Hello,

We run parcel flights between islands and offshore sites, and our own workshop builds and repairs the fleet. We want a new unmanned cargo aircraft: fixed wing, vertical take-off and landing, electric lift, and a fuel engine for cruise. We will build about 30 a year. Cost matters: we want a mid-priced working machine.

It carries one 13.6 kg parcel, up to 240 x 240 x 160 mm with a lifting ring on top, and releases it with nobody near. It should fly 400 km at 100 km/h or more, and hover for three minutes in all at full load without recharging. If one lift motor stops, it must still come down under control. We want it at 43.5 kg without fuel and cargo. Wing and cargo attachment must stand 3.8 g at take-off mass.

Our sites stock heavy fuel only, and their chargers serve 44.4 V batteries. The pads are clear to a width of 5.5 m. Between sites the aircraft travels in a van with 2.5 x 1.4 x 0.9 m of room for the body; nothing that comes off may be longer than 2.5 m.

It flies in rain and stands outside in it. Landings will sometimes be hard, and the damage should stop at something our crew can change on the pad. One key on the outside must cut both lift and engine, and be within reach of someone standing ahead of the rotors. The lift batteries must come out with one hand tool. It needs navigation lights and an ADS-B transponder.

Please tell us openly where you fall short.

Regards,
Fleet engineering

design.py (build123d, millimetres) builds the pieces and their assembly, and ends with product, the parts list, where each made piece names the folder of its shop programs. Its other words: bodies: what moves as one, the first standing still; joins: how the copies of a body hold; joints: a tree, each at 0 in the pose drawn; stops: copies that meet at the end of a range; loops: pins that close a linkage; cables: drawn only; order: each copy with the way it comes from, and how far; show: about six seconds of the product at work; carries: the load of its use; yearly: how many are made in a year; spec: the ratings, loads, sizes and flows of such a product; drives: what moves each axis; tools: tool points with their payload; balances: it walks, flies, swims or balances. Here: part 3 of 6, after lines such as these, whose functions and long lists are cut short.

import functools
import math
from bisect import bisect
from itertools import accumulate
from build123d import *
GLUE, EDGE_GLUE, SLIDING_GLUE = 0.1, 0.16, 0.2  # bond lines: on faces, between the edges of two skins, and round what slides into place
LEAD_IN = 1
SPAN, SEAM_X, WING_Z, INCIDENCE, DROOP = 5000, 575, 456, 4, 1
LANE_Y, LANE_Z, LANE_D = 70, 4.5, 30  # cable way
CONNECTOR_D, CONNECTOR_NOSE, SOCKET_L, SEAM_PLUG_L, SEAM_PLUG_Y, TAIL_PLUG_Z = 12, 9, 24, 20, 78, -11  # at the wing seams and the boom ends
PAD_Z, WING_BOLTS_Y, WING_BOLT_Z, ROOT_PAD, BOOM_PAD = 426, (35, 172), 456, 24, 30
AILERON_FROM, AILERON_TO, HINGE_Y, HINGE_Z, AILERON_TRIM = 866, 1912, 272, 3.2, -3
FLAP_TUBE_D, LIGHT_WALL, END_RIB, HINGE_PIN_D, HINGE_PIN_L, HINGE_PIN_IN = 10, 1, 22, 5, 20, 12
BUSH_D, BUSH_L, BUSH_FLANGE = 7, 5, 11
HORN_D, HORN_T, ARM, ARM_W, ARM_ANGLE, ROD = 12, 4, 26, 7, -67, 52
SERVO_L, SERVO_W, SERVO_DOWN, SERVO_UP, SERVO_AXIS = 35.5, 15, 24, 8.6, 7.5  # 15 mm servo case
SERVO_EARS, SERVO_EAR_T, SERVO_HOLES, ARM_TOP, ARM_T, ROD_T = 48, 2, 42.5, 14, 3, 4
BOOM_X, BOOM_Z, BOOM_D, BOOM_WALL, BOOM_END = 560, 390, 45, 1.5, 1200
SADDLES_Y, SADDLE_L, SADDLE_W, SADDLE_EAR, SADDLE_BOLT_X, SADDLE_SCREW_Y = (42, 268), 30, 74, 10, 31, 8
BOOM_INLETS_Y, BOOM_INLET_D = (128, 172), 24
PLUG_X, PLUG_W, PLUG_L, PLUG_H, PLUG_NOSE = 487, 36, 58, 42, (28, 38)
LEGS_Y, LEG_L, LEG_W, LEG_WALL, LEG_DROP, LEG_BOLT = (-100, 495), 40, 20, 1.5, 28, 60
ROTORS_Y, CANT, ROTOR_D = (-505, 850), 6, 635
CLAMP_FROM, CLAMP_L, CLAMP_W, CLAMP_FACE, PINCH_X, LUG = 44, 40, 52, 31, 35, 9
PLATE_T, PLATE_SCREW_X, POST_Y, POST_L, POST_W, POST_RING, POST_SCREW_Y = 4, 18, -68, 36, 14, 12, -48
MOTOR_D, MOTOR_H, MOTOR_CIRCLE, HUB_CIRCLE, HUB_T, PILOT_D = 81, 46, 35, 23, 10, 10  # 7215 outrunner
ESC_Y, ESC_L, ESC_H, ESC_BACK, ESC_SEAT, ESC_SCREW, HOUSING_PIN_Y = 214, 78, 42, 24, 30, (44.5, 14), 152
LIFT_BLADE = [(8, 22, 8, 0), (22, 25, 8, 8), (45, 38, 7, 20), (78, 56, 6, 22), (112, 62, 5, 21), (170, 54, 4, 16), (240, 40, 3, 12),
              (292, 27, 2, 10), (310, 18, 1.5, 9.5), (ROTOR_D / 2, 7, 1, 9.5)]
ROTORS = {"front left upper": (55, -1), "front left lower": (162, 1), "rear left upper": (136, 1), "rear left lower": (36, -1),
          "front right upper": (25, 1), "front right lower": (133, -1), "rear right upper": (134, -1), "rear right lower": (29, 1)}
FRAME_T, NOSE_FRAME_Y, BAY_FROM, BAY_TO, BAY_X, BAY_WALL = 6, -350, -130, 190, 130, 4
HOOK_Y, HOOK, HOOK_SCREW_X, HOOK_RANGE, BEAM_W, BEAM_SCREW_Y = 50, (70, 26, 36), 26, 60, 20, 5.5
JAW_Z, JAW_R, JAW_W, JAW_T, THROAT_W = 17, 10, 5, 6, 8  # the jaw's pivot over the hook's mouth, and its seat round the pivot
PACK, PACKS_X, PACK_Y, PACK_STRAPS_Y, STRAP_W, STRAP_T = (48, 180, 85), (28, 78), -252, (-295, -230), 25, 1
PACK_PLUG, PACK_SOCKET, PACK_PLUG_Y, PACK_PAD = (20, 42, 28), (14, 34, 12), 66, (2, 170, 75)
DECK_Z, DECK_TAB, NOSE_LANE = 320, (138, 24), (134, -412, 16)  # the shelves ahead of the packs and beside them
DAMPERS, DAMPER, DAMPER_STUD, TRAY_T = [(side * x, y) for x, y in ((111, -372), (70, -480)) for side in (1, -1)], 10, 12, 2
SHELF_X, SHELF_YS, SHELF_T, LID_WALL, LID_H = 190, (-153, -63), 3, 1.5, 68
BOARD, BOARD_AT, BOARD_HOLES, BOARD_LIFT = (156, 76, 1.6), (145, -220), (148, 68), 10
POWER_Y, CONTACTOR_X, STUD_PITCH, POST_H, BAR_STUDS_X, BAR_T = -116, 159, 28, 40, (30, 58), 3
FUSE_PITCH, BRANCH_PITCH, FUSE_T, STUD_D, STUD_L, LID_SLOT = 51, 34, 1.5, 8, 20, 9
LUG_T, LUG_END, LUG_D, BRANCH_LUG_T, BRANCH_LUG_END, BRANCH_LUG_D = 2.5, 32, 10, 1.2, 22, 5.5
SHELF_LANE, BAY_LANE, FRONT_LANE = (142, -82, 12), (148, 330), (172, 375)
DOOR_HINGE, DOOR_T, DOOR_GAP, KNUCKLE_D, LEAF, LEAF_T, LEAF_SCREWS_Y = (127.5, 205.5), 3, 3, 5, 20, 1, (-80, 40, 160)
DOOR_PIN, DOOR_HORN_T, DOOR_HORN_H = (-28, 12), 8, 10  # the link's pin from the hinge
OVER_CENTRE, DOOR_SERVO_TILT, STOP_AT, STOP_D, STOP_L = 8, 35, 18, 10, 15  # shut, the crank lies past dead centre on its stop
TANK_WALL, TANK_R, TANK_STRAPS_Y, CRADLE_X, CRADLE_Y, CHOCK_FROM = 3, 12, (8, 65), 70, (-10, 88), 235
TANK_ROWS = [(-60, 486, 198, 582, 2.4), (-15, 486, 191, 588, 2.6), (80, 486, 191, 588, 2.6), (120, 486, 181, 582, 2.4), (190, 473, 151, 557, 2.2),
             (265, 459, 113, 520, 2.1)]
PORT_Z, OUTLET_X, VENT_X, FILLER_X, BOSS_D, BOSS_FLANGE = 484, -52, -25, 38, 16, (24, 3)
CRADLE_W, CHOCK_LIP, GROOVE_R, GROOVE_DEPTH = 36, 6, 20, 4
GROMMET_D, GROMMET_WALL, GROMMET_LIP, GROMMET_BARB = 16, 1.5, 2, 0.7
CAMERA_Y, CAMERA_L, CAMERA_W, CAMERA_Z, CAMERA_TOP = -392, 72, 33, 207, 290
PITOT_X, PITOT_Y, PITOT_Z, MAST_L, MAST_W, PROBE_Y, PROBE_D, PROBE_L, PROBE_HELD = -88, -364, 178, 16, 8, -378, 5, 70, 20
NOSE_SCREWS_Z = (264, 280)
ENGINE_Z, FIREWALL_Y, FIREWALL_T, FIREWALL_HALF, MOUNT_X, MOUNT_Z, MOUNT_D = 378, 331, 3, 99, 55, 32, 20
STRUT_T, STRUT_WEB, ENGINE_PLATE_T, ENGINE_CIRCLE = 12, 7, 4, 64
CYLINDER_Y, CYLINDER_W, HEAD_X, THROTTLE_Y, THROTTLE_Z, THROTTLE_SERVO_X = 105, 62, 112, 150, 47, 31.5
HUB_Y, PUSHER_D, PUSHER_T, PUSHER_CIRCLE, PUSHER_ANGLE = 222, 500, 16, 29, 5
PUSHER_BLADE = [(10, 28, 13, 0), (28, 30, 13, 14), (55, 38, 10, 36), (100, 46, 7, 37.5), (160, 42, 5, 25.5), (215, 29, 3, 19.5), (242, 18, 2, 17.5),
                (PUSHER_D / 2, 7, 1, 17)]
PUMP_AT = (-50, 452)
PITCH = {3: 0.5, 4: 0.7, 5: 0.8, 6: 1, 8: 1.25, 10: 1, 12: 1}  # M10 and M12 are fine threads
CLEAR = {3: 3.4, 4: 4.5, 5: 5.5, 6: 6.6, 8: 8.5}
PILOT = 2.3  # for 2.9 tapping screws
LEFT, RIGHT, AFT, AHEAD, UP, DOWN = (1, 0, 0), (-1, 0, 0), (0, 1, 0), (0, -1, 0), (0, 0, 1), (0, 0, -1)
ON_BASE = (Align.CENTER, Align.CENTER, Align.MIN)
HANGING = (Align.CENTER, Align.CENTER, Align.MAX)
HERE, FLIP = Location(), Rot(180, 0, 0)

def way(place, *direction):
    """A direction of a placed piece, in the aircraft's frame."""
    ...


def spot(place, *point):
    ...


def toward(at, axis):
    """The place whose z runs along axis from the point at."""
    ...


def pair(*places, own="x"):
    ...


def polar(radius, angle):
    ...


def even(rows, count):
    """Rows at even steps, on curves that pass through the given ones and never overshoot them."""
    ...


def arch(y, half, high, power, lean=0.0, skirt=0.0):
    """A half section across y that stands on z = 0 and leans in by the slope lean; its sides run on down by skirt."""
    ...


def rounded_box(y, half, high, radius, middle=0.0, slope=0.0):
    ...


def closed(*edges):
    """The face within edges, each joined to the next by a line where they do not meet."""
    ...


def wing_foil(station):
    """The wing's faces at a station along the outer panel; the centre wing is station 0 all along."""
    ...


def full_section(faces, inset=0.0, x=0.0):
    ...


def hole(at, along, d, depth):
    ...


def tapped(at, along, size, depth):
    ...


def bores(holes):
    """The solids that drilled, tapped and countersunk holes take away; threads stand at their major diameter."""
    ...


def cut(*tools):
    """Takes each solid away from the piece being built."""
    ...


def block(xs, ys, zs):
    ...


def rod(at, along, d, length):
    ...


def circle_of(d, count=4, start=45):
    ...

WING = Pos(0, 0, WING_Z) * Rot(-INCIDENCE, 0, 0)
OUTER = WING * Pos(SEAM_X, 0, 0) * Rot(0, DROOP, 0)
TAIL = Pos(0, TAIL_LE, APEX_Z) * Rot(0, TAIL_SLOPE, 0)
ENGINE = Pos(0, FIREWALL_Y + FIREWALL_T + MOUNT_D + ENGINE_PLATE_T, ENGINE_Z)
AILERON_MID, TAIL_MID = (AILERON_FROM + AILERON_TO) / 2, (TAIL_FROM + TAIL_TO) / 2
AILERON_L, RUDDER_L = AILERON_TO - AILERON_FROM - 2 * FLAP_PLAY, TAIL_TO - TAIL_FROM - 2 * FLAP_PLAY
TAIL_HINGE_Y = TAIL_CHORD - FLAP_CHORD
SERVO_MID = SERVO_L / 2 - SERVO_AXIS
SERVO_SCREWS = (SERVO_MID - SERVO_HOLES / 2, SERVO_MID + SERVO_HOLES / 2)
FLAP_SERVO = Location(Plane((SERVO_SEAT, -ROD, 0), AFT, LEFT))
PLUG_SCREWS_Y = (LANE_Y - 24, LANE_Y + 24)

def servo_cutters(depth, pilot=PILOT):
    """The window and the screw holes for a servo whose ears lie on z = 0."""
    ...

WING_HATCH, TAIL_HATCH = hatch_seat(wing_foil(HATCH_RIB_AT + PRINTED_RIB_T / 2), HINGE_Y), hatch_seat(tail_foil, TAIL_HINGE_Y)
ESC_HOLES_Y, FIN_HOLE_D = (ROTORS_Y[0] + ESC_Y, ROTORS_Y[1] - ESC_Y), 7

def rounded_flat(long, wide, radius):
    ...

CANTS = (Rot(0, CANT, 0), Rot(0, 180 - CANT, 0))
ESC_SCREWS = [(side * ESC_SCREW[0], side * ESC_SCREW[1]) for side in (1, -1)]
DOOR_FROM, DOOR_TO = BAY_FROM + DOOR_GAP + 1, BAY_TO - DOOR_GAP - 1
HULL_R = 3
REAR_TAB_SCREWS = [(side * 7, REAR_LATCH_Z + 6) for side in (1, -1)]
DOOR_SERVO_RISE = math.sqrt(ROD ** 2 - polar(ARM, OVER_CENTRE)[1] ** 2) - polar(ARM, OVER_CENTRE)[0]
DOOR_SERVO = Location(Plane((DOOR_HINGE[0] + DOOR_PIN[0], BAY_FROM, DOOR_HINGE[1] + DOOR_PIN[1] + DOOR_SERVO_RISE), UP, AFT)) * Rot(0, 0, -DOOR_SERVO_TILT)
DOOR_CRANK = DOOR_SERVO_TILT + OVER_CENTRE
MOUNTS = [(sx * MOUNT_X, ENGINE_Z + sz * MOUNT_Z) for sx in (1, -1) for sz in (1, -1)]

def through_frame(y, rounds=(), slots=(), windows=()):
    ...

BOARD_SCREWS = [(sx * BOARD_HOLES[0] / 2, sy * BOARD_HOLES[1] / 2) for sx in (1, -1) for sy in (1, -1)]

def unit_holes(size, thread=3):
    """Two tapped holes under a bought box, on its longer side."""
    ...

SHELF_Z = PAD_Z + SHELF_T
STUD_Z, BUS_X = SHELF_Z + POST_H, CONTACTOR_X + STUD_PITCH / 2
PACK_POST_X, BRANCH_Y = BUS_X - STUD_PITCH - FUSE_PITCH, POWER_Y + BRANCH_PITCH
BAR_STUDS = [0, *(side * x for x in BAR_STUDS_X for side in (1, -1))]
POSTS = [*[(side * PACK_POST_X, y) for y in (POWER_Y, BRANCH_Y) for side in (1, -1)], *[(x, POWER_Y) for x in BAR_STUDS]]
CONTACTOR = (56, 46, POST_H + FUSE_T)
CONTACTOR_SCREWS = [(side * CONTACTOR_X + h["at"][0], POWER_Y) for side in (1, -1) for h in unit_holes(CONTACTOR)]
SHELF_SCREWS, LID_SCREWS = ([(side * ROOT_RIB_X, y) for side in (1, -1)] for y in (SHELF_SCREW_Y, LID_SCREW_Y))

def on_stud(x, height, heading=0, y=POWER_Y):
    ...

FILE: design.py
# Every lead has a terminal of its own. On the left side, the lower one on each stud, then the upper:
LUGS = {"inner plus": on_stud(PACK_POST_X, 2 * FUSE_T, -100), "near bus": on_stud(BUS_X, FUSE_T, 90),
        "inner minus": on_stud(BAR_STUDS_X[0], BAR_T, -90), "outer minus": on_stud(BAR_STUDS_X[1], BAR_T, -90),
        "outer plus": on_stud(PACK_POST_X, 2 * FUSE_T + LUG_T, -60), "far bus": on_stud(BUS_X, FUSE_T + LUG_T, 130),
        "inner return": on_stud(BAR_STUDS_X[0], BAR_T + LUG_T, 90), "outer return": on_stud(BAR_STUDS_X[1], BAR_T + LUG_T, 90)}
# Small terminals lie back to back, on the left branch post and on the negative bar's middle stud
BRANCH_LUG, GROUND_LUG = on_stud(PACK_POST_X, FUSE_T + BRANCH_LUG_T, y=BRANCH_Y), on_stud(0, BAR_T + BRANCH_LUG_T, -90)
PRECHARGE_LUG, GENERATOR_LUG = on_stud(BUS_X, FUSE_T + 2 * LUG_T, -90), on_stud(0, BAR_T + 2 * BRANCH_LUG_T, 90)


def shelf_outline(inset=0.0):
    return Pos(0, sum(SHELF_YS) / 2) * rounded_flat(2 * (SHELF_X - inset), SHELF_YS[1] - SHELF_YS[0] - 2 * inset, 8 - inset)


def make_power_shelf():
    with BuildPart() as shelf:
        with BuildSketch(Plane.XY.offset(PAD_Z)):
            add(shelf_outline())
            for points, d in ((SHELF_SCREWS + LID_SCREWS, CLEAR[4]), (CONTACTOR_SCREWS, CLEAR[5]), (POSTS, CLEAR[6]),
                              ([(side * SHELF_LANE[0], SHELF_LANE[1]) for side in (1, -1)], SHELF_LANE[2])):
                with Locations(*points):
                    Circle(d / 2, mode=Mode.SUBTRACT)
        extrude(amount=SHELF_T)
    return shelf.part


LID_SEAT = SHELF_Z + 4


def make_terminal_lid():
    """Covers all bare live metal and walls it off from the tank; it drops over the leads, and no finger passes its slots."""
    with BuildPart() as lid:
        extrude(Pos(0, 0, SHELF_Z) * shelf_outline(), amount=LID_H)
        extrude(Pos(0, 0, SHELF_Z) * shelf_outline(LID_WALL), amount=LID_H - LID_WALL, mode=Mode.SUBTRACT)
        cut(*[place * block((0, 80), (-LID_SLOT / 2, LID_SLOT / 2), (-LID_H, LUG_D)) for place in (*pair(*LUGS.values(), PRECHARGE_LUG, own="y"), GROUND_LUG, GENERATOR_LUG)])
        add([rod((x, y, SHELF_Z), UP, 12, LID_H) for x, y in LID_SCREWS])
        cut(*[rod((x, y, z), UP, d, LID_H) for x, y in LID_SCREWS for z, d in ((SHELF_Z, CLEAR[4]), (LID_SEAT, 9))])
    return lid.part


def make_negative_bar():
    with BuildPart() as bar:
        with BuildSketch():
            RectangleRounded(2 * BAR_STUDS_X[-1] + 22, 22, 4)
            with Locations(*[(x, 0) for x in BAR_STUDS]):
                Circle(CLEAR[STUD_D] / 2, mode=Mode.SUBTRACT)
        extrude(amount=BAR_T)
    return bar.part


def make_power_board():
    with BuildPart() as board:
        with BuildSketch():
            Rectangle(*BOARD[:2])
            with Locations(*BOARD_SCREWS):
                Circle(1.6, mode=Mode.SUBTRACT)
        extrude(amount=BOARD[2])
    return board.part


# ---------------------------------------------------------------- Cargo doors: the hinge line is y, the door reaches to -x

DOOR_HORN_Y = BAY_FROM + ARM_TOP - DOOR_HORN_T / 2

DOOR_HORN_SCREWS = [(DOOR_PIN[0] - x, DOOR_HORN_Y) for x in (10, 54)]
DOOR_LEAF_SCREWS = [(6 - LEAF, y) for y in LEAF_SCREWS_Y]
DOOR_HOLES = [tapped((x, y, DOOR_T / 2), DOWN, 3, DOOR_T + 1) for x, y in DOOR_LEAF_SCREWS]
DOOR_HORN_HOLES = [tapped((DOOR_PIN[0], DOOR_HORN_T / 2, DOOR_PIN[1]), AHEAD, 3, DOOR_HORN_T + 1),
                   *[tapped((x, 0, DOOR_T / 2), UP, 4, DOOR_HORN_H + 1.5) for x, _ in DOOR_HORN_SCREWS]]


def door_blank():
    with BuildPart() as blank:
        with BuildSketch():
            with Locations((-DOOR_HINGE[0] + 0.5, DOOR_FROM)):
                RectangleRounded(DOOR_HINGE[0] - KNUCKLE_D / 2 - 0.9, DOOR_TO - DOOR_FROM, 2, align=Align.MIN)
            with Locations(*DOOR_HORN_SCREWS):
                Circle(CLEAR[4] / 2, mode=Mode.SUBTRACT)
        extrude(amount=DOOR_T / 2, both=True)
    return blank.part


def make_cargo_door():
    with BuildPart() as door:
        add(door_blank())
        cut(*bores(DOOR_HOLES))
    return door.part


def door_horn_blank():
    (far, _), (x, z), foot, eye = DOOR_HORN_SCREWS[1], DOOR_PIN, DOOR_T / 2, 5
    with BuildPart() as blank:
        with BuildSketch(Plane.XZ) as outline:
            Polygon((far - 6, foot), (x + eye, foot), (x + eye, z + eye), (x - eye + 2, z + eye), (x - eye - 2, foot + DOOR_HORN_H), (far - 6, foot + DOOR_HORN_H), align=None)
            fillet([v for v in outline.vertices() if v.Y > foot + 1], 3)
        extrude(amount=DOOR_HORN_T / 2, both=True)
    return blank.part


def make_door_horn():
    with BuildPart() as horn:
        add(door_horn_blank())
        cut(*bores(DOOR_HORN_HOLES))
    return horn.part


# ---------------------------------------------------------------- Under the nose

NOSE_FACE = NOSE_FRAME_Y - FRAME_T
CAMERA_SEAT = CAMERA_Z - 22


def make_camera_housing():
    with BuildPart() as housing:
        with BuildSketch(Plane.YZ):
            with Locations((CAMERA_Y, CAMERA_Z)):
                Circle(CAMERA_L / 2)
                Rectangle(CAMERA_L, CAMERA_TOP - CAMERA_Z, align=(Align.CENTER, Align.MIN))
        extrude(amount=CAMERA_W / 2, both=True)
        fillet([e for e in housing.edges() if abs(abs(e.center().X) - CAMERA_W / 2) < 0.01 and e.center().Z < CAMERA_TOP - 1], HULL_R)
        inside = (2.5 - CAMERA_W / 2, CAMERA_W / 2 - 2.5)
        cut(block(inside, (CAMERA_Y - 14, CAMERA_Y + 14), (CAMERA_SEAT, CAMERA_TOP)), block(inside, (CAMERA_Y - 33, CAMERA_Y + 26), (CAMERA_Z, CAMERA_TOP)))
        cut(rod((0, CAMERA_Y, CAMERA_SEAT), DOWN, 16, 20), *[rod((0, NOSE_FACE, z), AHEAD, PILOT, 11) for z in NOSE_SCREWS_Z])
    return housing.part


HOSE_WAY, HOSE_EXIT = (PITOT_Y - 3, PITOT_Y + 6), 250


def make_pitot_mast():
    """Both hoses run from the probe's tail up inside it, and leave by its front within the hull."""
    top, sleeve, (front, back) = NOSE_SCREWS_Z[-1] + 8, PROBE_Y - PROBE_HELD, HOSE_WAY
    low, high, out = PITOT_Z - 3, PITOT_Z + 3, PITOT_Y - MAST_L
    with BuildPart() as mast:
        for foot, radius in ((PITOT_Z - 6, MAST_W / 2 - 0.5), (NOSE_SCREWS_Z[0] - 8, 2)):
            with BuildSketch(Plane.XY.offset(foot)):
                with Locations((PITOT_X, PITOT_Y)):
                    RectangleRounded(MAST_W, MAST_L, radius)
            extrude(amount=top - foot)
        add(rod((PITOT_X, sleeve, PITOT_Z), AFT, MAST_W + 1, PITOT_Y - MAST_L / 4 - sleeve))
        chamfer(mast.edges().sort_by(Axis.Y)[0], 1)
        with BuildSketch(Plane.YZ.offset(PITOT_X)) as hose_way:
            Polygon((PROBE_Y, low), (back, low), (back, HOSE_EXIT), (out, HOSE_EXIT), (out, HOSE_EXIT - 16), (front, HOSE_EXIT - 16), (front, high), (PROBE_Y, high), align=None)
            fillet([v for v in hose_way.vertices() if v.X > front - 0.01 and v.Y < HOSE_EXIT - 20], 6.5)
        extrude(amount=1.6, both=True, mode=Mode.SUBTRACT)
        cut(rod((PITOT_X, PROBE_Y, PITOT_Z), AHEAD, PROBE_D + 2 * GLUE, PROBE_HELD), *[rod((PITOT_X, NOSE_FACE, z), AHEAD, PILOT, 8.5) for z in NOSE_SCREWS_Z])
    return mast.part


# ---------------------------------------------------------------- Tank and engine mounting

TANK_END = TANK_ROWS[-1][0]
TANK_PORTS = [toward((x, TANK_END, PORT_Z), AFT) for x in (OUTLET_X, VENT_X, FILLER_X)]
TANK_HOLES = [hole(spot(port, 0, 0, 0), AHEAD, BOSS_D, TANK_WALL + 7) for port in TANK_PORTS]
STRAP_DROP = 3.5


def tank_section(y, floor, half, top, power, inset=0.0, flare=1.0, drop=0.0):
    """An arch over a flat floor with round corners; flare thickens the wall where the tank tapers."""
    waist, radius, half = floor + TANK_R, TANK_R - inset, half - inset * flare
    roof = Pos(0, 0, waist) * arch(y, half, top - inset * flare - waist, power).edges().filter_by(GeomType.BSPLINE)[0]
    corners = [Edge.make_three_point_arc(*[(side * (half - radius) + x, y, waist - drop + z) for x, z in (polar(radius, start + turn) for turn in (0, 45, 90))])
               for side, start in ((-1, 180), (1, 270))]
    return closed(roof, *corners)


def tank_groove(x, inset=0.0):
    """Stiffens the tank's floor and locates it on a cradle."""
    return Solid.make_loft([Wire.make_circle(GROOVE_R + inset, Plane((x, y, floor + GROOVE_DEPTH - GROOVE_R), LEFT, AFT)) for y, floor, *_ in TANK_ROWS], ruled=True)


def tank_body(inset=0.0):
    def moved_in(end, following):
        return [a + (b - a) * inset / abs(following[0] - end[0]) for a, b in zip(end, following)]

    rows = [moved_in(*TANK_ROWS[:2]), *TANK_ROWS[1:-1], moved_in(*TANK_ROWS[:-3:-1])]
    slopes = [(b[2] - a[2]) / (b[0] - a[0]) for a, b in zip([rows[0], *rows], [*rows[1:], rows[-1]])]
    with BuildPart() as body:
        loft([tank_section(*row, inset, math.hypot(1, slope)) for row, slope in zip(rows, slopes)], ruled=True)
        fillet([edge for face in body.faces().filter_by(Plane.XZ) for edge in face.edges()], 8 - inset)
        cut(tank_groove(CRADLE_X, inset), tank_groove(-CRADLE_X, inset))
    return body.part


def make_tank():
    with BuildPart() as tank:
        add(tank_body())
        cut(tank_body(TANK_WALL), *bores(TANK_HOLES))
    return tank.part


def tank_seat(floor, rest):
    """A block between the wing and two points (y, z) of the tank's floor, with a ridge for the groove; rest closes its outline."""
    with BuildPart() as seat:
        with BuildSketch(Plane.YZ):
            Polygon(*floor, *[(y, z + GROOVE_R) for y, z in floor[::-1]], align=None)
        extrude(amount=CRADLE_W / 2, both=True)
        add(tank_groove(0), mode=Mode.INTERSECT)
        with BuildSketch(Plane.YZ):
            Polygon(*floor[::-1], *rest, align=None)
        extrude(amount=CRADLE_W / 2, both=True)
        extrude(WING * full_section(wing_foil(0), -GLUE, -CRADLE_W), amount=2 * CRADLE_W, dir=LEFT, mode=Mode.SUBTRACT)
    return seat.part


def make_tank_cradle():
    (front, back), level = CRADLE_Y, TANK_ROWS[0][1]
    with BuildPart() as cradle:
        add(tank_seat([(front, level), (back, level)], [(front, level - 14), (4, WING_Z + 3), (back, WING_Z + 3)]))
        cut(*[block((-CRADLE_W, CRADLE_W), (y - STRAP_W / 2 - 1, y + STRAP_W / 2 + 1), (level - STRAP_DROP - 5, level - STRAP_DROP)) for y in TANK_STRAPS_Y])
    return cradle.part


def make_tank_chock():
    """Its slope keeps the strapped tank from sliding ahead, and its lip from sliding aft."""
    (y, z, *_), (_, low, *_) = TANK_ROWS[-2:]
    floor, lip = [(CHOCK_FROM, low + (z - low) * (TANK_END - CHOCK_FROM) / (TANK_END - y)), (TANK_END, low)], TANK_END + 0.5
    return tank_seat(floor, [(CHOCK_FROM, low - 12), (lip + CHOCK_LIP, low - 12), (lip + CHOCK_LIP, low + 9), (lip, low + 9), (lip, low)])


FIREWALL_Z, FIREWALL_LANES = 430, [(8, PUMP_AT[1]), (0, ENGINE_Z), (0, ENGINE_Z + 24)]  # fuel, generator, small leads
PUMP = (64, 22, 22)
FIREWALL_HOLES = [*[(x, z, CLEAR[6]) for x, z in MOUNTS], *[(x, z, CLEAR[3]) for x, z in REAR_TAB_SCREWS], *[(x, z, GROMMET_D) for x, z in FIREWALL_LANES],
                  *[(PUMP_AT[0] + h["at"][0], PUMP_AT[1], CLEAR[3]) for h in unit_holes(PUMP)]]


def make_firewall():
    halves = [Face(arch(0, FIREWALL_HALF, high, power)) for high, power in ((61, 2.4), (108, 3))]
    with BuildPart() as firewall:
        for face, turn in zip(halves, (0, 180)):
            extrude(Pos(0, FIREWALL_Y, FIREWALL_Z) * Rot(0, turn, 0) * face, amount=FIREWALL_T, dir=AFT)
        cut(through_frame(FIREWALL_Y, FIREWALL_HOLES))
    return firewall.part


STRUT_L, STRUT_THREAD = FIREWALL_Y - BAY_TO - FRAME_T, 17
STRUT_HOLES = [tapped((0, y, side * MOUNT_Z), along, 6, STRUT_THREAD) for y, along in ((0, AFT), (STRUT_L, AHEAD)) for side in (1, -1)]


def strut_blank():
    """A braced side frame that stands on the rear frame with its whole height."""
    front, back, inside = STRUT_WEB, STRUT_L - STRUT_WEB, MOUNT_Z - STRUT_T / 2
    with BuildPart() as blank:
        with BuildSketch(Plane.YZ):
            Rectangle(STRUT_L, 2 * MOUNT_Z + STRUT_T, align=(Align.MIN, Align.CENTER))
            with BuildSketch(mode=Mode.PRIVATE) as bays:
                with Locations((STRUT_L / 2, 0)):
                    Rectangle(back - front, 2 * inside)
                    Rectangle(2 * STRUT_L, STRUT_WEB, rotation=-math.degrees(math.atan2(2 * inside, back - front)), mode=Mode.SUBTRACT)
                fillet(bays.vertices(), 4)
            add(bays.sketch, mode=Mode.SUBTRACT)
        extrude(amount=STRUT_T / 2, both=True)
    return blank.part


def make_engine_strut():
    with BuildPart() as strut:
        add(strut_blank())
        cut(*bores(STRUT_HOLES))
    return strut.part


def make_engine_plate():
    with BuildPart() as plate:
        with BuildSketch(Plane.XZ):
            RectangleRounded(2 * MOUNT_X + 22, 2 * MOUNT_Z + 22, 11)
            with Locations(*[(x, z - ENGINE_Z) for x, z in MOUNTS]):
                Circle(CLEAR[6] / 2, mode=Mode.SUBTRACT)
            with Locations(*circle_of(ENGINE_CIRCLE)):
                Circle(CLEAR[5] / 2, mode=Mode.SUBTRACT)
            Circle(20, mode=Mode.SUBTRACT)
        extrude(amount=ENGINE_PLATE_T)
    return plate.part


SHROUD_WALL, SHROUD_R, SHROUD_HALF, SHROUD_FROM = 1, 3, CYLINDER_W / 2 + 6, 50
SHROUD_FRONT, SHROUD_KNEE, SHROUD_BACK = 8, CYLINDER_Y - 45, CYLINDER_Y + 45
SHROUD_TAPER = [(HEAD_X - SHROUD_R - 2, SHROUD_KNEE), (HEAD_X - 18, SHROUD_FRONT)]
SCOOP_Y, SCOOP_L, SCOOP_HALF, SCOOP_ANGLE = SHROUD_KNEE - 4, 48, SHROUD_HALF - SHROUD_R - 1, 15
SHROUD_SCREWS = [(CYLINDER_Y + side * 20, 0) for side in (1, -1)]
SHROUD_HOLES = [(CYLINDER_Y, 0, 20), *((y, z, CLEAR[4]) for y, z in SHROUD_SCREWS)]


def make_cooling_shroud():
    bend, sheet, zs = Pos(HEAD_X - SHROUD_R, SCOOP_Y, 0), (SHROUD_R, SHROUD_R + SHROUD_WALL), (-SCOOP_HALF, SCOOP_HALF)
    with BuildPart() as shroud:
        with BuildSketch(Plane.XZ.offset(-SHROUD_BACK)):
            for wall, mode in ((SHROUD_WALL, Mode.ADD), (0, Mode.SUBTRACT)):
                RectangleRounded(2 * (HEAD_X + wall), 2 * (SHROUD_HALF + wall), SHROUD_R + wall, mode=mode)
        extrude(amount=SHROUD_BACK - SHROUD_FRONT)
        split(bisect_by=Plane.YZ.offset(SHROUD_FROM))
        with BuildSketch():
            Polygon(*SHROUD_TAPER, (HEAD_X + 5, SHROUD_FRONT), (HEAD_X + 5, SHROUD_KNEE), align=None)
        extrude(amount=CYLINDER_W, both=True, mode=Mode.SUBTRACT)
        add(bend * block(sheet, (0, SHROUD_KNEE - SCOOP_Y), zs))
        revolve(shroud.faces().filter_by(Plane.XZ).filter_by_position(Axis.Y, SCOOP_Y - 1, SCOOP_Y + 1), Axis(bend.position, DOWN), SCOOP_ANGLE)
        add(bend * Rot(0, 0, -SCOOP_ANGLE) * block(sheet, (-SCOOP_L, 0), zs))
        cut(*[rod((HEAD_X - 1, y, z), LEFT, d, 5) for y, z, d in SHROUD_HOLES])
    return shroud.part


# ---------------------------------------------------------------- Bought units

MOTOR_HOLES = [tapped((x, y, 0), UP, 4, 8) for x, y in circle_of(MOTOR_CIRCLE)]
BELL_HOLES = [tapped((x, y, MOTOR_H), DOWN, 4, 10) for x, y in circle_of(HUB_CIRCLE)]


def make_motor_stator():
    with BuildPart() as stator:
        Cylinder(MOTOR_D / 2 - 1, 4, align=ON_BASE)
        Cylinder(23, 11, align=ON_BASE)
        Cylinder(14, 33, align=ON_BASE)
        with BuildSketch(Plane.XY.offset(13)):
            Circle(36)
            with PolarLocations(31, 18):
                Rectangle(12, 2.5, mode=Mode.SUBTRACT)
        extrude(amount=17)
        cut(rod((0, 0, 0), UP, PILOT_D + 0.1, 40), rod((0, 0, 0), UP, 16, 4), *bores(MOTOR_HOLES))
    return stator.part


def make_motor_bell():
    radius = MOTOR_D / 2
    with BuildPart() as bell:
        with BuildSketch(Plane.XZ):
            Polygon((0, 1), (7, 1), (7, 3.9), (PILOT_D / 2, 3.9), (PILOT_D / 2, 33.1), (17, 33.1), (17, 37), (36.6, 37), (36.6, 6), (radius, 6), (radius, 38),
                    (radius - 3, 41), (17, 43), (17, MOTOR_H), (PILOT_D / 2, MOTOR_H), (PILOT_D / 2, MOTOR_H + 7), (0, MOTOR_H + 7), align=None)
        revolve(axis=Axis.Z)
        with BuildSketch(Plane.XY.offset(36)):
            with PolarLocations(27, 6):
                RectangleRounded(14, 17, 5)
        extrude(amount=8, mode=Mode.SUBTRACT)
        cut(*bores(BELL_HOLES))
    return bell.part


def propeller(rows, hub_d, hub_t, circle, size, sense):
    """Two blades along x that push toward +z when they turn counter-clockwise about it (sense 1) or clockwise (-1)."""
    def section(radius, chord, thick, angle):
        return Plane.YZ.offset(radius) * Rot(0, 0, angle) * Wire.make_ellipse(chord / 2, thick / 2)

    blade = Solid.make_loft([section(*row) for row in even(rows, 16)])
    with BuildPart() as piece:
        Cylinder(hub_d / 2, hub_t)
        add([blade, Rot(0, 0, 180) * blade])
        cut(rod((0, 0, -hub_t), UP, PILOT_D + 0.1, 2 * hub_t), *[rod((x, y, -hub_t), UP, size + 0.2, 2 * hub_t) for x, y in circle_of(circle)])
        if sense < 0:
            mirror(about=Plane.XZ, mode=Mode.REPLACE)
    return piece.part


def make_ccw_propeller():
    return propeller(LIFT_BLADE, 36, HUB_T, HUB_CIRCLE, 4, 1)


def make_cw_propeller():
    return propeller(LIFT_BLADE, 36, HUB_T, HUB_CIRCLE, 4, -1)


def make_pusher_propeller():
    return propeller(PUSHER_BLADE, 46, PUSHER_T, PUSHER_CIRCLE, 5, 1)


def make_pusher_washer():
    with BuildPart() as washer:
        with BuildSketch():
            Circle(22)
            with Locations(*circle_of(PUSHER_CIRCLE)):
                Circle(CLEAR[5] / 2, mode=Mode.SUBTRACT)
            Circle(5, mode=Mode.SUBTRACT)
        extrude(amount=PLATE_T)
    return washer.part


def make_speed_controller():
    with BuildPart() as controller:
        with Locations((0, 0, ESC_BACK - ESC_SEAT)):
            Box(ESC_L, ESC_H, 13, align=ON_BASE)
        with Locations((0, 0, 3)), GridLocations(0, 4.4, 1, 9):
            Box(ESC_L - 8, 2.2, 5, align=ON_BASE, mode=Mode.SUBTRACT)
        for x, y in ESC_SCREWS:
            add(block((math.copysign(ESC_L / 2, x), x + math.copysign(4, x)), (y - 5, y + 5), (0, 2)))
            cut(rod((x, y, 0), UP, 3.2, 2))
    return controller.part


SPLINE_D = 5.9  # 25-tooth servo spline
ARM_HOLES = [tapped((ARM, 0, ARM_TOP), DOWN, 3, ARM_T)]


def make_servo():
    with BuildPart() as case:
        with Locations((SERVO_MID, 0, -SERVO_DOWN)):
            Box(SERVO_L, SERVO_W, SERVO_DOWN + SERVO_UP, align=ON_BASE)
        fillet(case.edges().filter_by(Axis.Z), 1.5)
        with Locations((SERVO_MID, 0, 0)):
            Box(SERVO_EARS, SERVO_W, SERVO_EAR_T, align=ON_BASE)
        cut(*[rod((x, 0, 0), UP, 3.2, SERVO_EAR_T) for x in SERVO_SCREWS], rod((0, 0, SERVO_UP), DOWN, SPLINE_D + 0.1, 8), rod((0, 0, SERVO_UP - 5), DOWN, 10, 3))
    return case.part


def make_servo_shaft():
    with BuildPart() as shaft:
        add([rod((0, 0, SERVO_UP - 7.9), UP, 9.8, 2.8), rod((0, 0, SERVO_UP - 6), UP, SPLINE_D, ARM_TOP - SERVO_UP + 5)])
    return shaft.part


def make_servo_arm():
    with BuildPart() as arm:
        add([make_servo_shaft(), rod((0, 0, ARM_TOP), DOWN, 10, ARM_TOP - SERVO_UP - 0.4)])
        with BuildSketch(Plane.XY.offset(ARM_TOP)):
            with Locations((ARM / 2, 0)):
                SlotCenterToCenter(ARM, ARM_W)
        extrude(amount=-ARM_T)
        cut(*bores(ARM_HOLES))
    return arm.part


def make_pushrod():
    with BuildPart() as piece:
        add(rod((0, 0, ROD_T / 2), LEFT, 3, ROD))
        for x, along in ((0, LEFT), (ROD, RIGHT)):
            add([rod((x, 0, 0), UP, 8, ROD_T), rod((x, 0, ROD_T / 2), along, ROD_T - 0.1, 15)])
            cut(rod((x, 0, 0), UP, 4.1, ROD_T))
    return piece.part


def make_shoulder_screw(thread):
    with BuildPart() as screw:
        add([rod((0, 0, 0), DOWN, 3, thread), rod((0, 0, 0), UP, 4, ROD_T + 0.3), rod((0, 0, ROD_T + 0.3), UP, 6.5, 2.5)])
        with BuildSketch(Plane.XY.offset(ROD_T + 1)):
            RegularPolygon(1, 6, major_radius=False)
        extrude(amount=2, mode=Mode.SUBTRACT)
    return screw.part


def make_hinge_bush():
    with BuildPart() as bush:
        add([rod((0, 0, 1), DOWN, BUSH_D, BUSH_L), rod((0, 0, 0), UP, BUSH_FLANGE, 1)])
        chamfer(bush.edges().group_by(Axis.Z)[0], 0.4)
        cut(rod((0, 0, 1), DOWN, HINGE_PIN_D + 0.06, BUSH_L))
    return bush.part


def make_pin(d, length):
    with BuildPart() as pin:
        Cylinder(d / 2, length, align=ON_BASE)
        chamfer(pin.edges().filter_by(GeomType.CIRCLE), d / 10)
    return pin.part


HINGE_HALF, KNUCKLES = 135, 9
HINGE_MID = LEAF_SCREWS_Y[1]


def make_hinge_leaf(fixed):
    """One leaf of a piano hinge along y: the fixed one stands up and carries the pin, the other lies along -x."""
    radius, step = KNUCKLE_D / 2, 2 * HINGE_HALF / KNUCKLES
    ys = (-HINGE_HALF, HINGE_HALF)
    with BuildPart() as leaf:
        add(block((radius - LEAF_T, radius), ys, (0, LEAF)) if fixed else block((-LEAF, 0), ys, (radius - LEAF_T, radius)))
        add(rod((0, ys[0], 0), AFT, KNUCKLE_D, 2 * HINGE_HALF))
        cut(*[rod((0, ys[0] + k * step - GLUE, 0), AFT, KNUCKLE_D + 1.6, step + 2 * GLUE) for k in range(int(fixed), KNUCKLES, 2)])
        add(rod((0, ys[0], 0), AFT, 2.5 if fixed else 2.6, 2 * HINGE_HALF), mode=Mode.ADD if fixed else Mode.SUBTRACT)
        for x, y in DOOR_LEAF_SCREWS:
            cut(rod((0, y - HINGE_MID, -x), LEFT, CLEAR[3], 5) if fixed else rod((x, y - HINGE_MID, 0), UP, CLEAR[3], 5))
    return leaf.part


def make_unit(size, fins=False, thread=3):
    """A boxed electrical unit with two tapped holes under it."""
    long, wide, high = size
    with BuildPart() as unit:
        Box(long, wide, high, align=ON_BASE)
        fillet(unit.edges().filter_by(Axis.Z), 3)
        chamfer(unit.edges().group_by(Axis.Z)[-1], 1)
        if fins:
            with Locations((0, 0, high)), GridLocations(6, 0, int(long / 6) - 2, 1):
                Box(3, wide, 7, align=HANGING, mode=Mode.SUBTRACT)
        cut(*bores(unit_holes(size, thread)))
    return unit.part


HOOK_HOLES = [tapped((side * HOOK_SCREW_X, 0, HOOK[2] - JAW_Z), DOWN, 5, 10) for side in (1, -1)]


def make_cargo_hook():
    """The parcel's ring is pushed up the throat, and lies on the jaw straight under its pivot."""
    with BuildPart() as case:
        with BuildSketch(Plane.XZ) as outline:
            with Locations((0, -JAW_Z)):
                Rectangle(HOOK[0], HOOK[2], align=(Align.CENTER, Align.MIN))
                Rectangle(THROAT_W, 2 * JAW_Z - 12, mode=Mode.SUBTRACT)
            chamfer(outline.vertices().group_by(Axis.Y)[0], 1.5)
        extrude(amount=HOOK[1] / 2, both=True)
        cut(rod((0, -JAW_T / 2 - 0.1, 0), AFT, 2 * (JAW_R + JAW_W) + 0.6, JAW_T + 0.2), rod((0, -10.5, 0), AFT, 6.05, 21), *bores(HOOK_HOLES))
    return case.part


def make_hook_jaw():
    with BuildPart() as jaw:
        with BuildSketch(Plane.XZ):
            Circle(JAW_R + JAW_W)
            Circle(JAW_R, mode=Mode.SUBTRACT)
            with Locations(Rot(0, 0, -45)):
                Rectangle(JAW_R + 1, 6, align=(Align.MIN, Align.CENTER))
            Polygon((0, 0), *[polar(4 * JAW_R, angle) for angle in (240, 290, 340)], align=None, mode=Mode.INTERSECT)
            Circle(5)
        extrude(amount=JAW_T / 2, both=True)
        add(rod((0, -10, 0), AFT, 6, 20))
    return jaw.part


def stud(x, z, size, length):
    return {"male": True, "d": size, "pitch": PITCH[size], "from": [x, 0, z], "to": [x, 0, z + length]}


def make_contactor():
    with BuildPart() as contactor:
        add(make_unit(CONTACTOR, thread=5))
        add([rod((side * STUD_PITCH / 2, 0, CONTACTOR[2]), UP, STUD_D, STUD_L) for side in (1, -1)])
    return contactor.part


def make_standoff(flats, high, holes, stud_d=0, stud_l=0):
    with BuildPart() as standoff:
        with BuildSketch():
            RegularPolygon(flats / 2, 6, major_radius=False)
        extrude(amount=high)
        if stud_d:
            add(rod((0, 0, high), UP, stud_d, stud_l))
        cut(*bores(holes))
    return standoff.part


TERMINAL_HOLES = [tapped((0, 0, 0), UP, 6, 12)]
BOARD_POST_HOLES = [tapped((0, 0, 0), UP, 3, BOARD_LIFT)]
MOUNT_HOLES = [tapped((0, 0, MOUNT_D), DOWN, 6, 8)]
STOP_HOLES = [tapped((0, 0, 0), UP, 5, STOP_L)]


def make_fuse(pitch, body):
    with BuildPart() as fuse:
        with Locations((pitch / 2, 0, 0)):
            Box(pitch + 16, 16, FUSE_T, align=ON_BASE)
            Box(body, 16, 9, align=ON_BASE)
        cut(*[rod((x, 0, 0), UP, CLEAR[STUD_D], FUSE_T) for x in (0, pitch)])
    return fuse.part


def make_ring_terminal(wide, thick, end, d, barrel):
    with BuildPart() as lug:
        add([rod((0, 0, 0), UP, wide, thick), block((0, end - barrel + 1), (0.25 - d / 2, d / 2 - 0.25), (0, thick)), rod((end, 0, d / 2), RIGHT, d - GLUE, barrel)])
        cut(rod((0, 0, 0), UP, CLEAR[STUD_D], thick), rod((end, 0, d / 2), RIGHT, d - 2, barrel - 1))
    return lug.part


def make_damper():
    with BuildPart() as damper:
        add([rod((0, 0, 0), UP, DAMPER, DAMPER), rod((0, 0, -DAMPER_STUD), UP, 4, DAMPER + 2 * DAMPER_STUD)])
    return damper.part


def make_engine_mount():
    with BuildPart() as mount:
        add([rod((0, 0, 0), UP, MOUNT_D, MOUNT_D), rod((0, 0, 0), DOWN, 6, 18)])
        cut(*bores(MOUNT_HOLES))
    return mount.part


def make_pack(size):
    with BuildPart() as pack:
        Box(*size, align=ON_BASE)
        fillet(pack.edges(), 3)
    return pack.part


def make_lift_pack():
    with BuildPart() as pack:
        add(make_pack(PACK))
        with Locations((0, PACK_PLUG_Y, PACK[2])):
            Box(*PACK_SOCKET, align=HANGING, mode=Mode.SUBTRACT)
    return pack.part


def make_pack_plug():
    with BuildPart() as plug:
        Box(*PACK_PLUG, align=ON_BASE)
        fillet(plug.edges().filter_by(Axis.Z), 3)
        Box(*PACK_SOCKET[:2], PACK_SOCKET[2] - 1, align=HANGING)
    return plug.part


def make_pack_pad():
    with BuildPart() as pad:
        Box(*PACK_PAD)
    return pad.part


def make_strap(wide, high):
    with BuildPart() as strap:
        for wall, mode in ((STRAP_T, Mode.ADD), (0, Mode.SUBTRACT)):
            extrude(rounded_box(0, wide / 2 + wall, high / 2 + wall, 0.5 + wall), amount=STRAP_W / 2, both=True, mode=mode)
    return strap.part


def make_tank_strap():
    with BuildPart() as strap:
        for wall, mode in ((STRAP_T, Mode.ADD), (0, Mode.SUBTRACT)):
            extrude(tank_section(0, *TANK_ROWS[1][1:], -wall, drop=STRAP_DROP), amount=STRAP_W / 2, both=True, mode=mode)
    return strap.part


GROMMET_TOP = GROMMET_WALL + FIREWALL_T
BOSS_L, FITTING_THREAD, FITTING_TOP, BARB_TOP = 12, 9, 15, 22
BOSS_HOLES = [tapped((0, 0, BOSS_FLANGE[1]), DOWN, 10, BOSS_L)]


def make_tank_boss():
    with BuildPart() as boss:
        add([rod((0, 0, 0), UP, *BOSS_FLANGE), rod((0, 0, BOSS_FLANGE[1]), DOWN, BOSS_D, BOSS_L)])
        cut(*bores(BOSS_HOLES))
    return boss.part


def make_tank_fitting(barb_d, through=True):
    """A hose fitting on its sealing face; the inlet's check valve is shut."""
    with BuildPart() as fitting:
        with BuildSketch():
            RegularPolygon(7, 6, major_radius=False)
        extrude(amount=5)
        add([rod((0, 0, 0), DOWN, 10, FITTING_THREAD), rod((0, 0, 0), UP, barb_d, FITTING_TOP)])
        cut(rod((0, 0, FITTING_TOP), DOWN, 3, FITTING_TOP + FITTING_THREAD * through))
    return fitting.part


def make_belly_fitting(d, length, through=True):
    """A bulkhead fitting that hangs under the hull; the coupling's valve is shut."""
    with BuildPart() as fitting:
        with BuildSketch():
            RegularPolygon(8, 6, major_radius=False)
        extrude(amount=-3)
        add([rod((0, 0, 0), DOWN, d, length), rod((0, 0, 0), UP, 12, 12), rod((0, 0, 0), UP, 5, BARB_TOP)])
        cut(rod((0, 0, BARB_TOP), DOWN, 3, BARB_TOP + length * through), rod((0, 0, -length), UP, d - 3, length - 4))
    return fitting.part


def grommet(d, lip, wall):
    """For a hole along z in a wall; wall(a, b) is the layer from a outside its outer face to b inside its inner one."""
    with BuildPart() as ring:
        add(rod((0, 0, 0), UP, d + 2 * lip, BOOM_D) & wall(GROMMET_WALL if lip else 0, 0))
        add(rod((0, 0, 0), UP, d + 2 * GROMMET_BARB, BOOM_D) & wall(0, GROMMET_WALL))
        cut(wall(0, 0) - rod((0, 0, 0), UP, d, BOOM_D), rod((0, 0, 0), UP, d - 2 * GROMMET_WALL, BOOM_D))
    return ring.part


def boom_wall(outside, inside):
    start = (0, -BOOM_D, 0)
    return rod(start, AFT, BOOM_D + 2 * outside, 2 * BOOM_D) - rod(start, AFT, BOOM_D - 2 * (BOOM_WALL + inside), 2 * BOOM_D)


def make_inlet_grommet():
    return grommet(BOOM_INLET_D, GROMMET_LIP, boom_wall)


def make_controller_bush():
    return grommet(GROMMET_D, 0, boom_wall)


def make_fin_grommet():
    return grommet(FIN_HOLE_D, GROMMET_LIP, boom_wall)


def make_grommet():
    reach = (-GROMMET_D, GROMMET_D)
    return grommet(GROMMET_D, GROMMET_LIP, lambda outside, inside: block(reach, reach, (GROMMET_WALL - inside, GROMMET_TOP + outside)))


SOCKET_FOOT, SOCKET_TOP = -28, 16
SOCKET_HOLES = [*[tapped((PLUG_W / 2, y - LANE_Y, LANE_Z), RIGHT, 3, 8) for y in PLUG_SCREWS_Y],
                *[tapped((0, y - LANE_Y, SOCKET_FOOT), UP, 3, 9) for y in PLUG_SCREWS_Y]]


def make_boom_socket():
    with BuildPart() as socket:
        add(block((-PLUG_W / 2, PLUG_W / 2), (-PLUG_L / 2, PLUG_L / 2), (SOCKET_FOOT, SOCKET_TOP)))
        fillet(socket.edges().filter_by(Axis.Z), 2)
        cut(block(*[(-size / 2 - 0.2, size / 2 + 0.2) for size in PLUG_NOSE], (SOCKET_FOOT, SOCKET_FOOT + 12)), *bores(SOCKET_HOLES))
    return socket.part


def make_boom_plug():
    with BuildPart() as plug:
        Box(PLUG_W, PLUG_L, PLUG_H, align=HANGING)
        fillet(plug.edges().filter_by(Axis.Z), 4)
        Box(*PLUG_NOSE, 11, align=ON_BASE)
        chamfer(plug.edges().group_by(Axis.Z)[-1], LEAD_IN)
        cut(*[rod((0, y - LANE_Y, z), DOWN, d, PLUG_H) for y in PLUG_SCREWS_Y for z, d in ((0, CLEAR[3]), (-13, 6.5))])
    return plug.part


def make_seam_socket():
    with BuildPart() as socket:
        Cylinder(CONNECTOR_D / 2, SOCKET_L, align=HANGING)
        Cylinder(CONNECTOR_NOSE / 2 + 0.2, 11, align=HANGING, mode=Mode.SUBTRACT)
    return socket.part


def make_seam_plug():
    with BuildPart() as plug:
        add([rod((0, 0, 0.5), UP, CONNECTOR_D, SEAM_PLUG_L - 0.5), rod((0, 0, 0.5), DOWN, CONNECTOR_NOSE, 10)])
        chamfer(plug.edges().group_by(Axis.Z)[0], 1)
    return plug.part


def make_round_unit(d, long, lens=0):
    """An aerial, a lamp or a probe: a round body from z = 0, with a domed or eased end."""
    with BuildPart() as unit:
        Cylinder(d / 2, long, align=ON_BASE)
        fillet(unit.edges().group_by(Axis.Z)[-1], lens or 1)
    return unit.part


def make_camera():
    with BuildPart() as camera:
        Box(27.8, 27.8, 26, align=ON_BASE)
        Cylinder(7.5, 12, align=HANGING)
    return camera.part


def make_key_switch():
    with BuildPart() as switch:
        add([rod((0, 0, 0), UP, 12, 24), rod((0, 0, 0), DOWN, 18, 4), block((-1.5, 1.5), (-9, 9), (-18, -4))])
    return switch.part


ENGINE_HOLES = [*[tapped((x, 0, z), AFT, 5, 10) for x, z in circle_of(ENGINE_CIRCLE)],
                *[tapped((side * HEAD_X, y, z), (-side, 0, 0), 4, 8) for side in (1, -1) for y, z in SHROUD_SCREWS],
                *[tapped((THROTTLE_SERVO_X - SERVO_EAR_T, THROTTLE_Y + y, THROTTLE_Z), RIGHT, 3, 4) for y in SERVO_SCREWS]]
THROTTLE_SERVO = Location(Plane((THROTTLE_SERVO_X, THROTTLE_Y, THROTTLE_Z), AFT, RIGHT))

INTAKE_D, INTAKE_BORE, INTAKE_TOP, BEARING_Y = 30, 22, 68, 205


def make_engine():
    lug = (THROTTLE_SERVO_X - SERVO_EAR_T - 4, THROTTLE_SERVO_X - SERVO_EAR_T)
    with BuildPart() as engine:
        with BuildSketch():  # generator, crankcase and nose bearing
            Polygon((0, 0), (42, 0), (42, 36), (30, 42), (30, 62), (35, 68), (35, 165), (22, 182), (22, BEARING_Y), (0, BEARING_Y), align=None)
        revolve(axis=Axis.Y)
        add(rod((-HEAD_X, CYLINDER_Y, 0), LEFT, 48, 2 * HEAD_X))
        with BuildSketch(*[Plane.YZ.offset(side * x - 1) for side in (1, -1) for x in (*range(46, HEAD_X - 5, 6), HEAD_X - 1)]):
            with Locations((CYLINDER_Y, 0)):
                RectangleRounded(CYLINDER_W, CYLINDER_W, 9)
        extrude(amount=2)
        add(rod((-HEAD_X - 22, CYLINDER_Y, 0), LEFT, 15, 2 * HEAD_X + 44))  # plug caps
        add(rod((0, THROTTLE_Y, 0), UP, INTAKE_D, INTAKE_TOP))
        add(block(lug, (THROTTLE_Y - 16, THROTTLE_Y + 37), (10, THROTTLE_Z + 11)))
        add([rod((-70, CYLINDER_Y, -72), LEFT, 54, 140), rod((-40, CYLINDER_Y, -84), AFT, 18, 75), *(rod((side * 40, CYLINDER_Y, -60), UP, 18, 45) for side in (1, -1))])  # silencer
        cut(rod((-40, CYLINDER_Y + 75, -84), AHEAD, 15, 40), rod((0, THROTTLE_Y, INTAKE_TOP), DOWN, INTAKE_BORE, 36))
        cut(rod((-INTAKE_D, THROTTLE_Y, THROTTLE_Z), LEFT, 5.1, 1.5 * INTAKE_D + 1), THROTTLE_SERVO * Pos(0, 0, 9) * servo_cutters(8)[0])
        cut(rod((0, BEARING_Y, 0), AHEAD, 20.1, 40), rod((0, BEARING_Y - 30, 0), AHEAD, 30, 10), *bores(ENGINE_HOLES))
    return engine.part


CRANK_HOLES = [tapped((x, y, 0), DOWN, 5, 12) for x, y in circle_of(PUSHER_CIRCLE)]


def make_crankshaft():
    nose = HUB_Y - BEARING_Y
    with BuildPart() as crank:
        add([rod((0, 0, 0), DOWN, 46, nose - 0.5), rod((0, 0, 0), DOWN, 20, nose + 39), rod((0, 0, -nose - 30.1), DOWN, 29, 9.7), rod((0, 0, 0), UP, PILOT_D, PUSHER_T - 2)])
        cut(*bores(CRANK_HOLES))
    return crank.part


def make_throttle_butterfly():
    with BuildPart() as butterfly:
        add([rod((-INTAKE_D / 2, 0, 0), LEFT, 5, INTAKE_D + 1), rod((0, 0, -0.5), UP, INTAKE_BORE - 0.3, 1), rod((INTAKE_D / 2 + 0.3, 0, 0), LEFT, 10, 7)])
        cut(rod((THROTTLE_SERVO_X - ARM_TOP + 0.8, 0, 0), LEFT, SPLINE_D, 8))
    return butterfly.part


def make_air_box():
    with BuildPart() as box:
        add(rod((0, -95, 30), AFT, 62, 120))
        fillet(box.edges().filter_by(GeomType.CIRCLE), 26)
        add(rod((0, 0, -8), UP, INTAKE_D + 5, 30))
        cut(rod((0, 0, -8), UP, INTAKE_D, 8), rod((0, 0, 0), UP, INTAKE_BORE, 30))
    return box.part


# ---------------------------------------------------------------- Fasteners

SOCKET_HEADS = {3: (5.5, 2.5), 4: (7, 3), 5: (8.5, 4), 6: (10, 5)}  # ISO 4762: head, key
BUTTON_HEADS = {3: (5.7, 1.65, 2), 4: (7.6, 2.2, 2.5)}  # ISO 7380: head, height, key
LOCK_NUTS = {3: (5.5, 2.4, 4), 4: (7, 3.2, 5), 5: (8, 4.7, 6.2), 6: (10, 5.2, 7), 8: (13, 6.8, 9.2)}  # ISO 10511: flats, hexagon, height


@functools.cache
def make_screw(name):
    kind, size = name.split()
    d, length = (float(v) for v in size.lstrip("M").split("x"))
    head, high, key = BUTTON_HEADS[d] if kind == "ISO7380" else (5.5, 2.4, 2) if kind == "TAPPING" else (SOCKET_HEADS[d][0], d, SOCKET_HEADS[d][1])
    crown, side = (head / 2 - 0.3, high - 0.3) if kind == "ISO4762" else (key * 0.65, high * 0.3)
    tip = (0.3, 2.3) if kind == "TAPPING" else (d * 0.38, d * 0.12)
    with BuildPart() as screw:
        with BuildSketch(Plane.XZ):
            Polygon((0, -length), (tip[0], -length), (d / 2, tip[1] - length), (d / 2, 0), (head / 2, 0), (head / 2, side), (crown, high), (0, high), align=None)
        revolve(axis=Axis.Z)
        with BuildSketch(Plane.XY.offset(high)):
            RegularPolygon(key / 2, 6, major_radius=False)
        extrude(amount=-0.55 * high, mode=Mode.SUBTRACT)
    return screw.part


def make_sunk_screw(d, length):
    head, high = 2.24 * d, 0.62 * d
    with BuildPart() as screw:
        with BuildSketch(Plane.XZ):
            Polygon((0, -length), (d * 0.38, -length), (d / 2, d * 0.12 - length), (d / 2, -high), (head / 2, 0), (0, 0), align=None)
        revolve(axis=Axis.Z)
        with BuildSketch():
            RegularPolygon(BUTTON_HEADS[d][2] / 2, 6, major_radius=False)
        extrude(amount=-0.6 * high, mode=Mode.SUBTRACT)
    return screw.part


def make_nut(d, flats, hexagon, high):
    with BuildPart() as nut:
        with BuildSketch():
            RegularPolygon(flats / 2, 6, major_radius=False)
        extrude(amount=hexagon)
        Cylinder(flats / 2 - 0.2, high, align=ON_BASE)
        cut(rod((0, 0, 0), UP, d, high))
    return nut.part


def make_ring(bore, outside, high, along=UP):
    with BuildPart() as ring:
        add(rod((0, 0, 0), along, outside, high))
        cut(rod((0, 0, 0), along, bore, high))
    return ring.part


# ---------------------------------------------------------------- Where each copy stands


def up(height):
    return Pos(0, 0, height)


def at_each(frames, *places):
    return [frame * place for frame in frames for place in places]


def pattern(points, z, turn=Rot()):
    return [Pos(x, y, z) * turn for x, y in points]


def rotor(motor, blade):
    """A motor's place, turned until x lies under a blade."""
    axis, along = Vector(way(motor, *UP)), Vector(*polar(1, blade))
    return Location(Plane(motor.position, along - Vector(0, 0, along.dot(axis) / axis.Z), axis))


ON_BOOM = Pos(BOOM_X, 0, BOOM_Z)
SOCKETS = pair(WING * Pos(PLUG_X, LANE_Y, 0), own="y")
PLUG_SCREWS = [(0, y - LANE_Y) for y in PLUG_SCREWS_Y]
SEAM_PLUGS = pair(WING * toward((SEAM_X, SEAM_PLUG_Y, LANE_Z), LEFT), ON_BOOM * toward((0, BOOM_END, TAIL_PLUG_Z), AFT))
SADDLES = pair(*[ON_BOOM * Pos(0, y, 0) for y in SADDLES_Y])
LEGS = pair(*[ON_BOOM * Pos(0, y, 0) for y in LEGS_Y], own="y")

STATIONS = [Pos(side * BOOM_X, y, BOOM_Z) * turn for (side, y), turn in
            zip([(side, y) for side in (1, -1) for y in ROTORS_Y], (HERE, FLIP, Rot(0, 180, 0), Rot(0, 0, 180)))]
PLATES = [station * cant * up(CLAMP_FACE) for station in STATIONS for cant in CANTS[::round(way(station, *UP)[2])]]
MOTORS = [plate * up(PLATE_T) for plate in PLATES]
BELLS = [rotor(motor, blade) for motor, (blade, _) in zip(MOTORS, ROTORS.values())]
PROPELLERS = [bell * up(MOTOR_H + HUB_T / 2) * (FLIP if "lower" in name else HERE) for bell, name in zip(BELLS, ROTORS)]
SENSES = [sense for _, sense in ROTORS.values()]
CRANK = ENGINE * Location(Plane((0, HUB_Y, 0), UP, AFT)) * Rot(0, 0, PUSHER_ANGLE)

SURFACES = ("left aileron", "left ruddervator", "right aileron", "right ruddervator")
# hinge, half length and set angle of the left aileron and ruddervator
LEFT_FLAPS = [(OUTER * Pos(AILERON_MID, HINGE_Y, HINGE_Z), AILERON_L / 2, AILERON_TRIM), (TAIL * Pos(TAIL_MID, TAIL_HINGE_Y, 0), RUDDER_L / 2, 0)]
FLAPS = [hinge * Rot(trim, 0, 0) for hinge, _, trim in LEFT_FLAPS]
FLAP_ENDS = [flap * turn * Pos(half, 0, 0) for flap, (_, half, _) in zip(FLAPS, LEFT_FLAPS) for turn in (Rot(0, 180, 0), HERE)]
AT_AILERON, AT_RUDDER = OUTER * Pos(AILERON_MID, 0, 0), TAIL * Pos(TAIL_MID, 0, 0)
HATCHES = [AT_AILERON * WING_HATCH, AT_RUDDER * TAIL_HATCH]
DOOR = Pos(DOOR_HINGE[0], 0, DOOR_HINGE[1])
# each servo with its arm's angle, and the horn's pin in the servo's frame
LEFT_LINKS = [(hinge * FLAP_SERVO, ARM_ANGLE + trim, Vector(ROD, 0) + polar(ARM, ARM_ANGLE + trim)) for hinge, _, trim in LEFT_FLAPS]
LEFT_DOOR_LINK = [(DOOR_SERVO, DOOR_CRANK, -Vector(*polar(DOOR_SERVO_RISE, DOOR_SERVO_TILT)))]


def linkage(links):
    """Places of the servos, their arms, the pushrods and the pins in the horns: the left ones, then the right."""
    def pushrod(servo, angle, pin):
        start = Vector(*polar(ARM, angle))
        return servo * Location(Plane(start + Vector(0, 0, ARM_TOP + 0.15), pin - start, UP))

    rows = [(servo, servo * Rot(0, 0, angle), pushrod(servo, angle, pin), servo * Pos(pin.X, pin.Y, ARM_TOP)) for servo, angle, pin in links]
    return [pair(*column, own="y") for column in zip(*rows)]


SERVOS, ARMS, RODS, HORN_PINS = (a + b for a, b in zip(linkage(LEFT_LINKS), linkage(LEFT_DOOR_LINK)))
LINKS = (*SURFACES, "left door", "right door")
DOORS, DOOR_HINGES = pair(DOOR, own="z"), pair(DOOR * Pos(0, HINGE_MID, 0), own="y")
LEAF_SEATS = [toward((BAY_X - LEAF_T, y, DOOR_HINGE[1] + LEAF - 6), RIGHT) for y in LEAF_SCREWS_Y]

STUD_NUTS = [*pair(on_stud(PACK_POST_X, 2 * (FUSE_T + LUG_T)), on_stud(BUS_X - STUD_PITCH, 2 * FUSE_T), *[on_stud(x, BAR_T + 2 * LUG_T) for x in BAR_STUDS_X],
                   *at_each([BRANCH_LUG, PRECHARGE_LUG], up(BRANCH_LUG_T))), GENERATOR_LUG * up(BRANCH_LUG_T)]
BOARDS = [Pos(side * BOARD_AT[0], BOARD_AT[1], DECK_Z + BOARD_LIFT) * Rot(0, 0, 90) for side in (1, -1)]
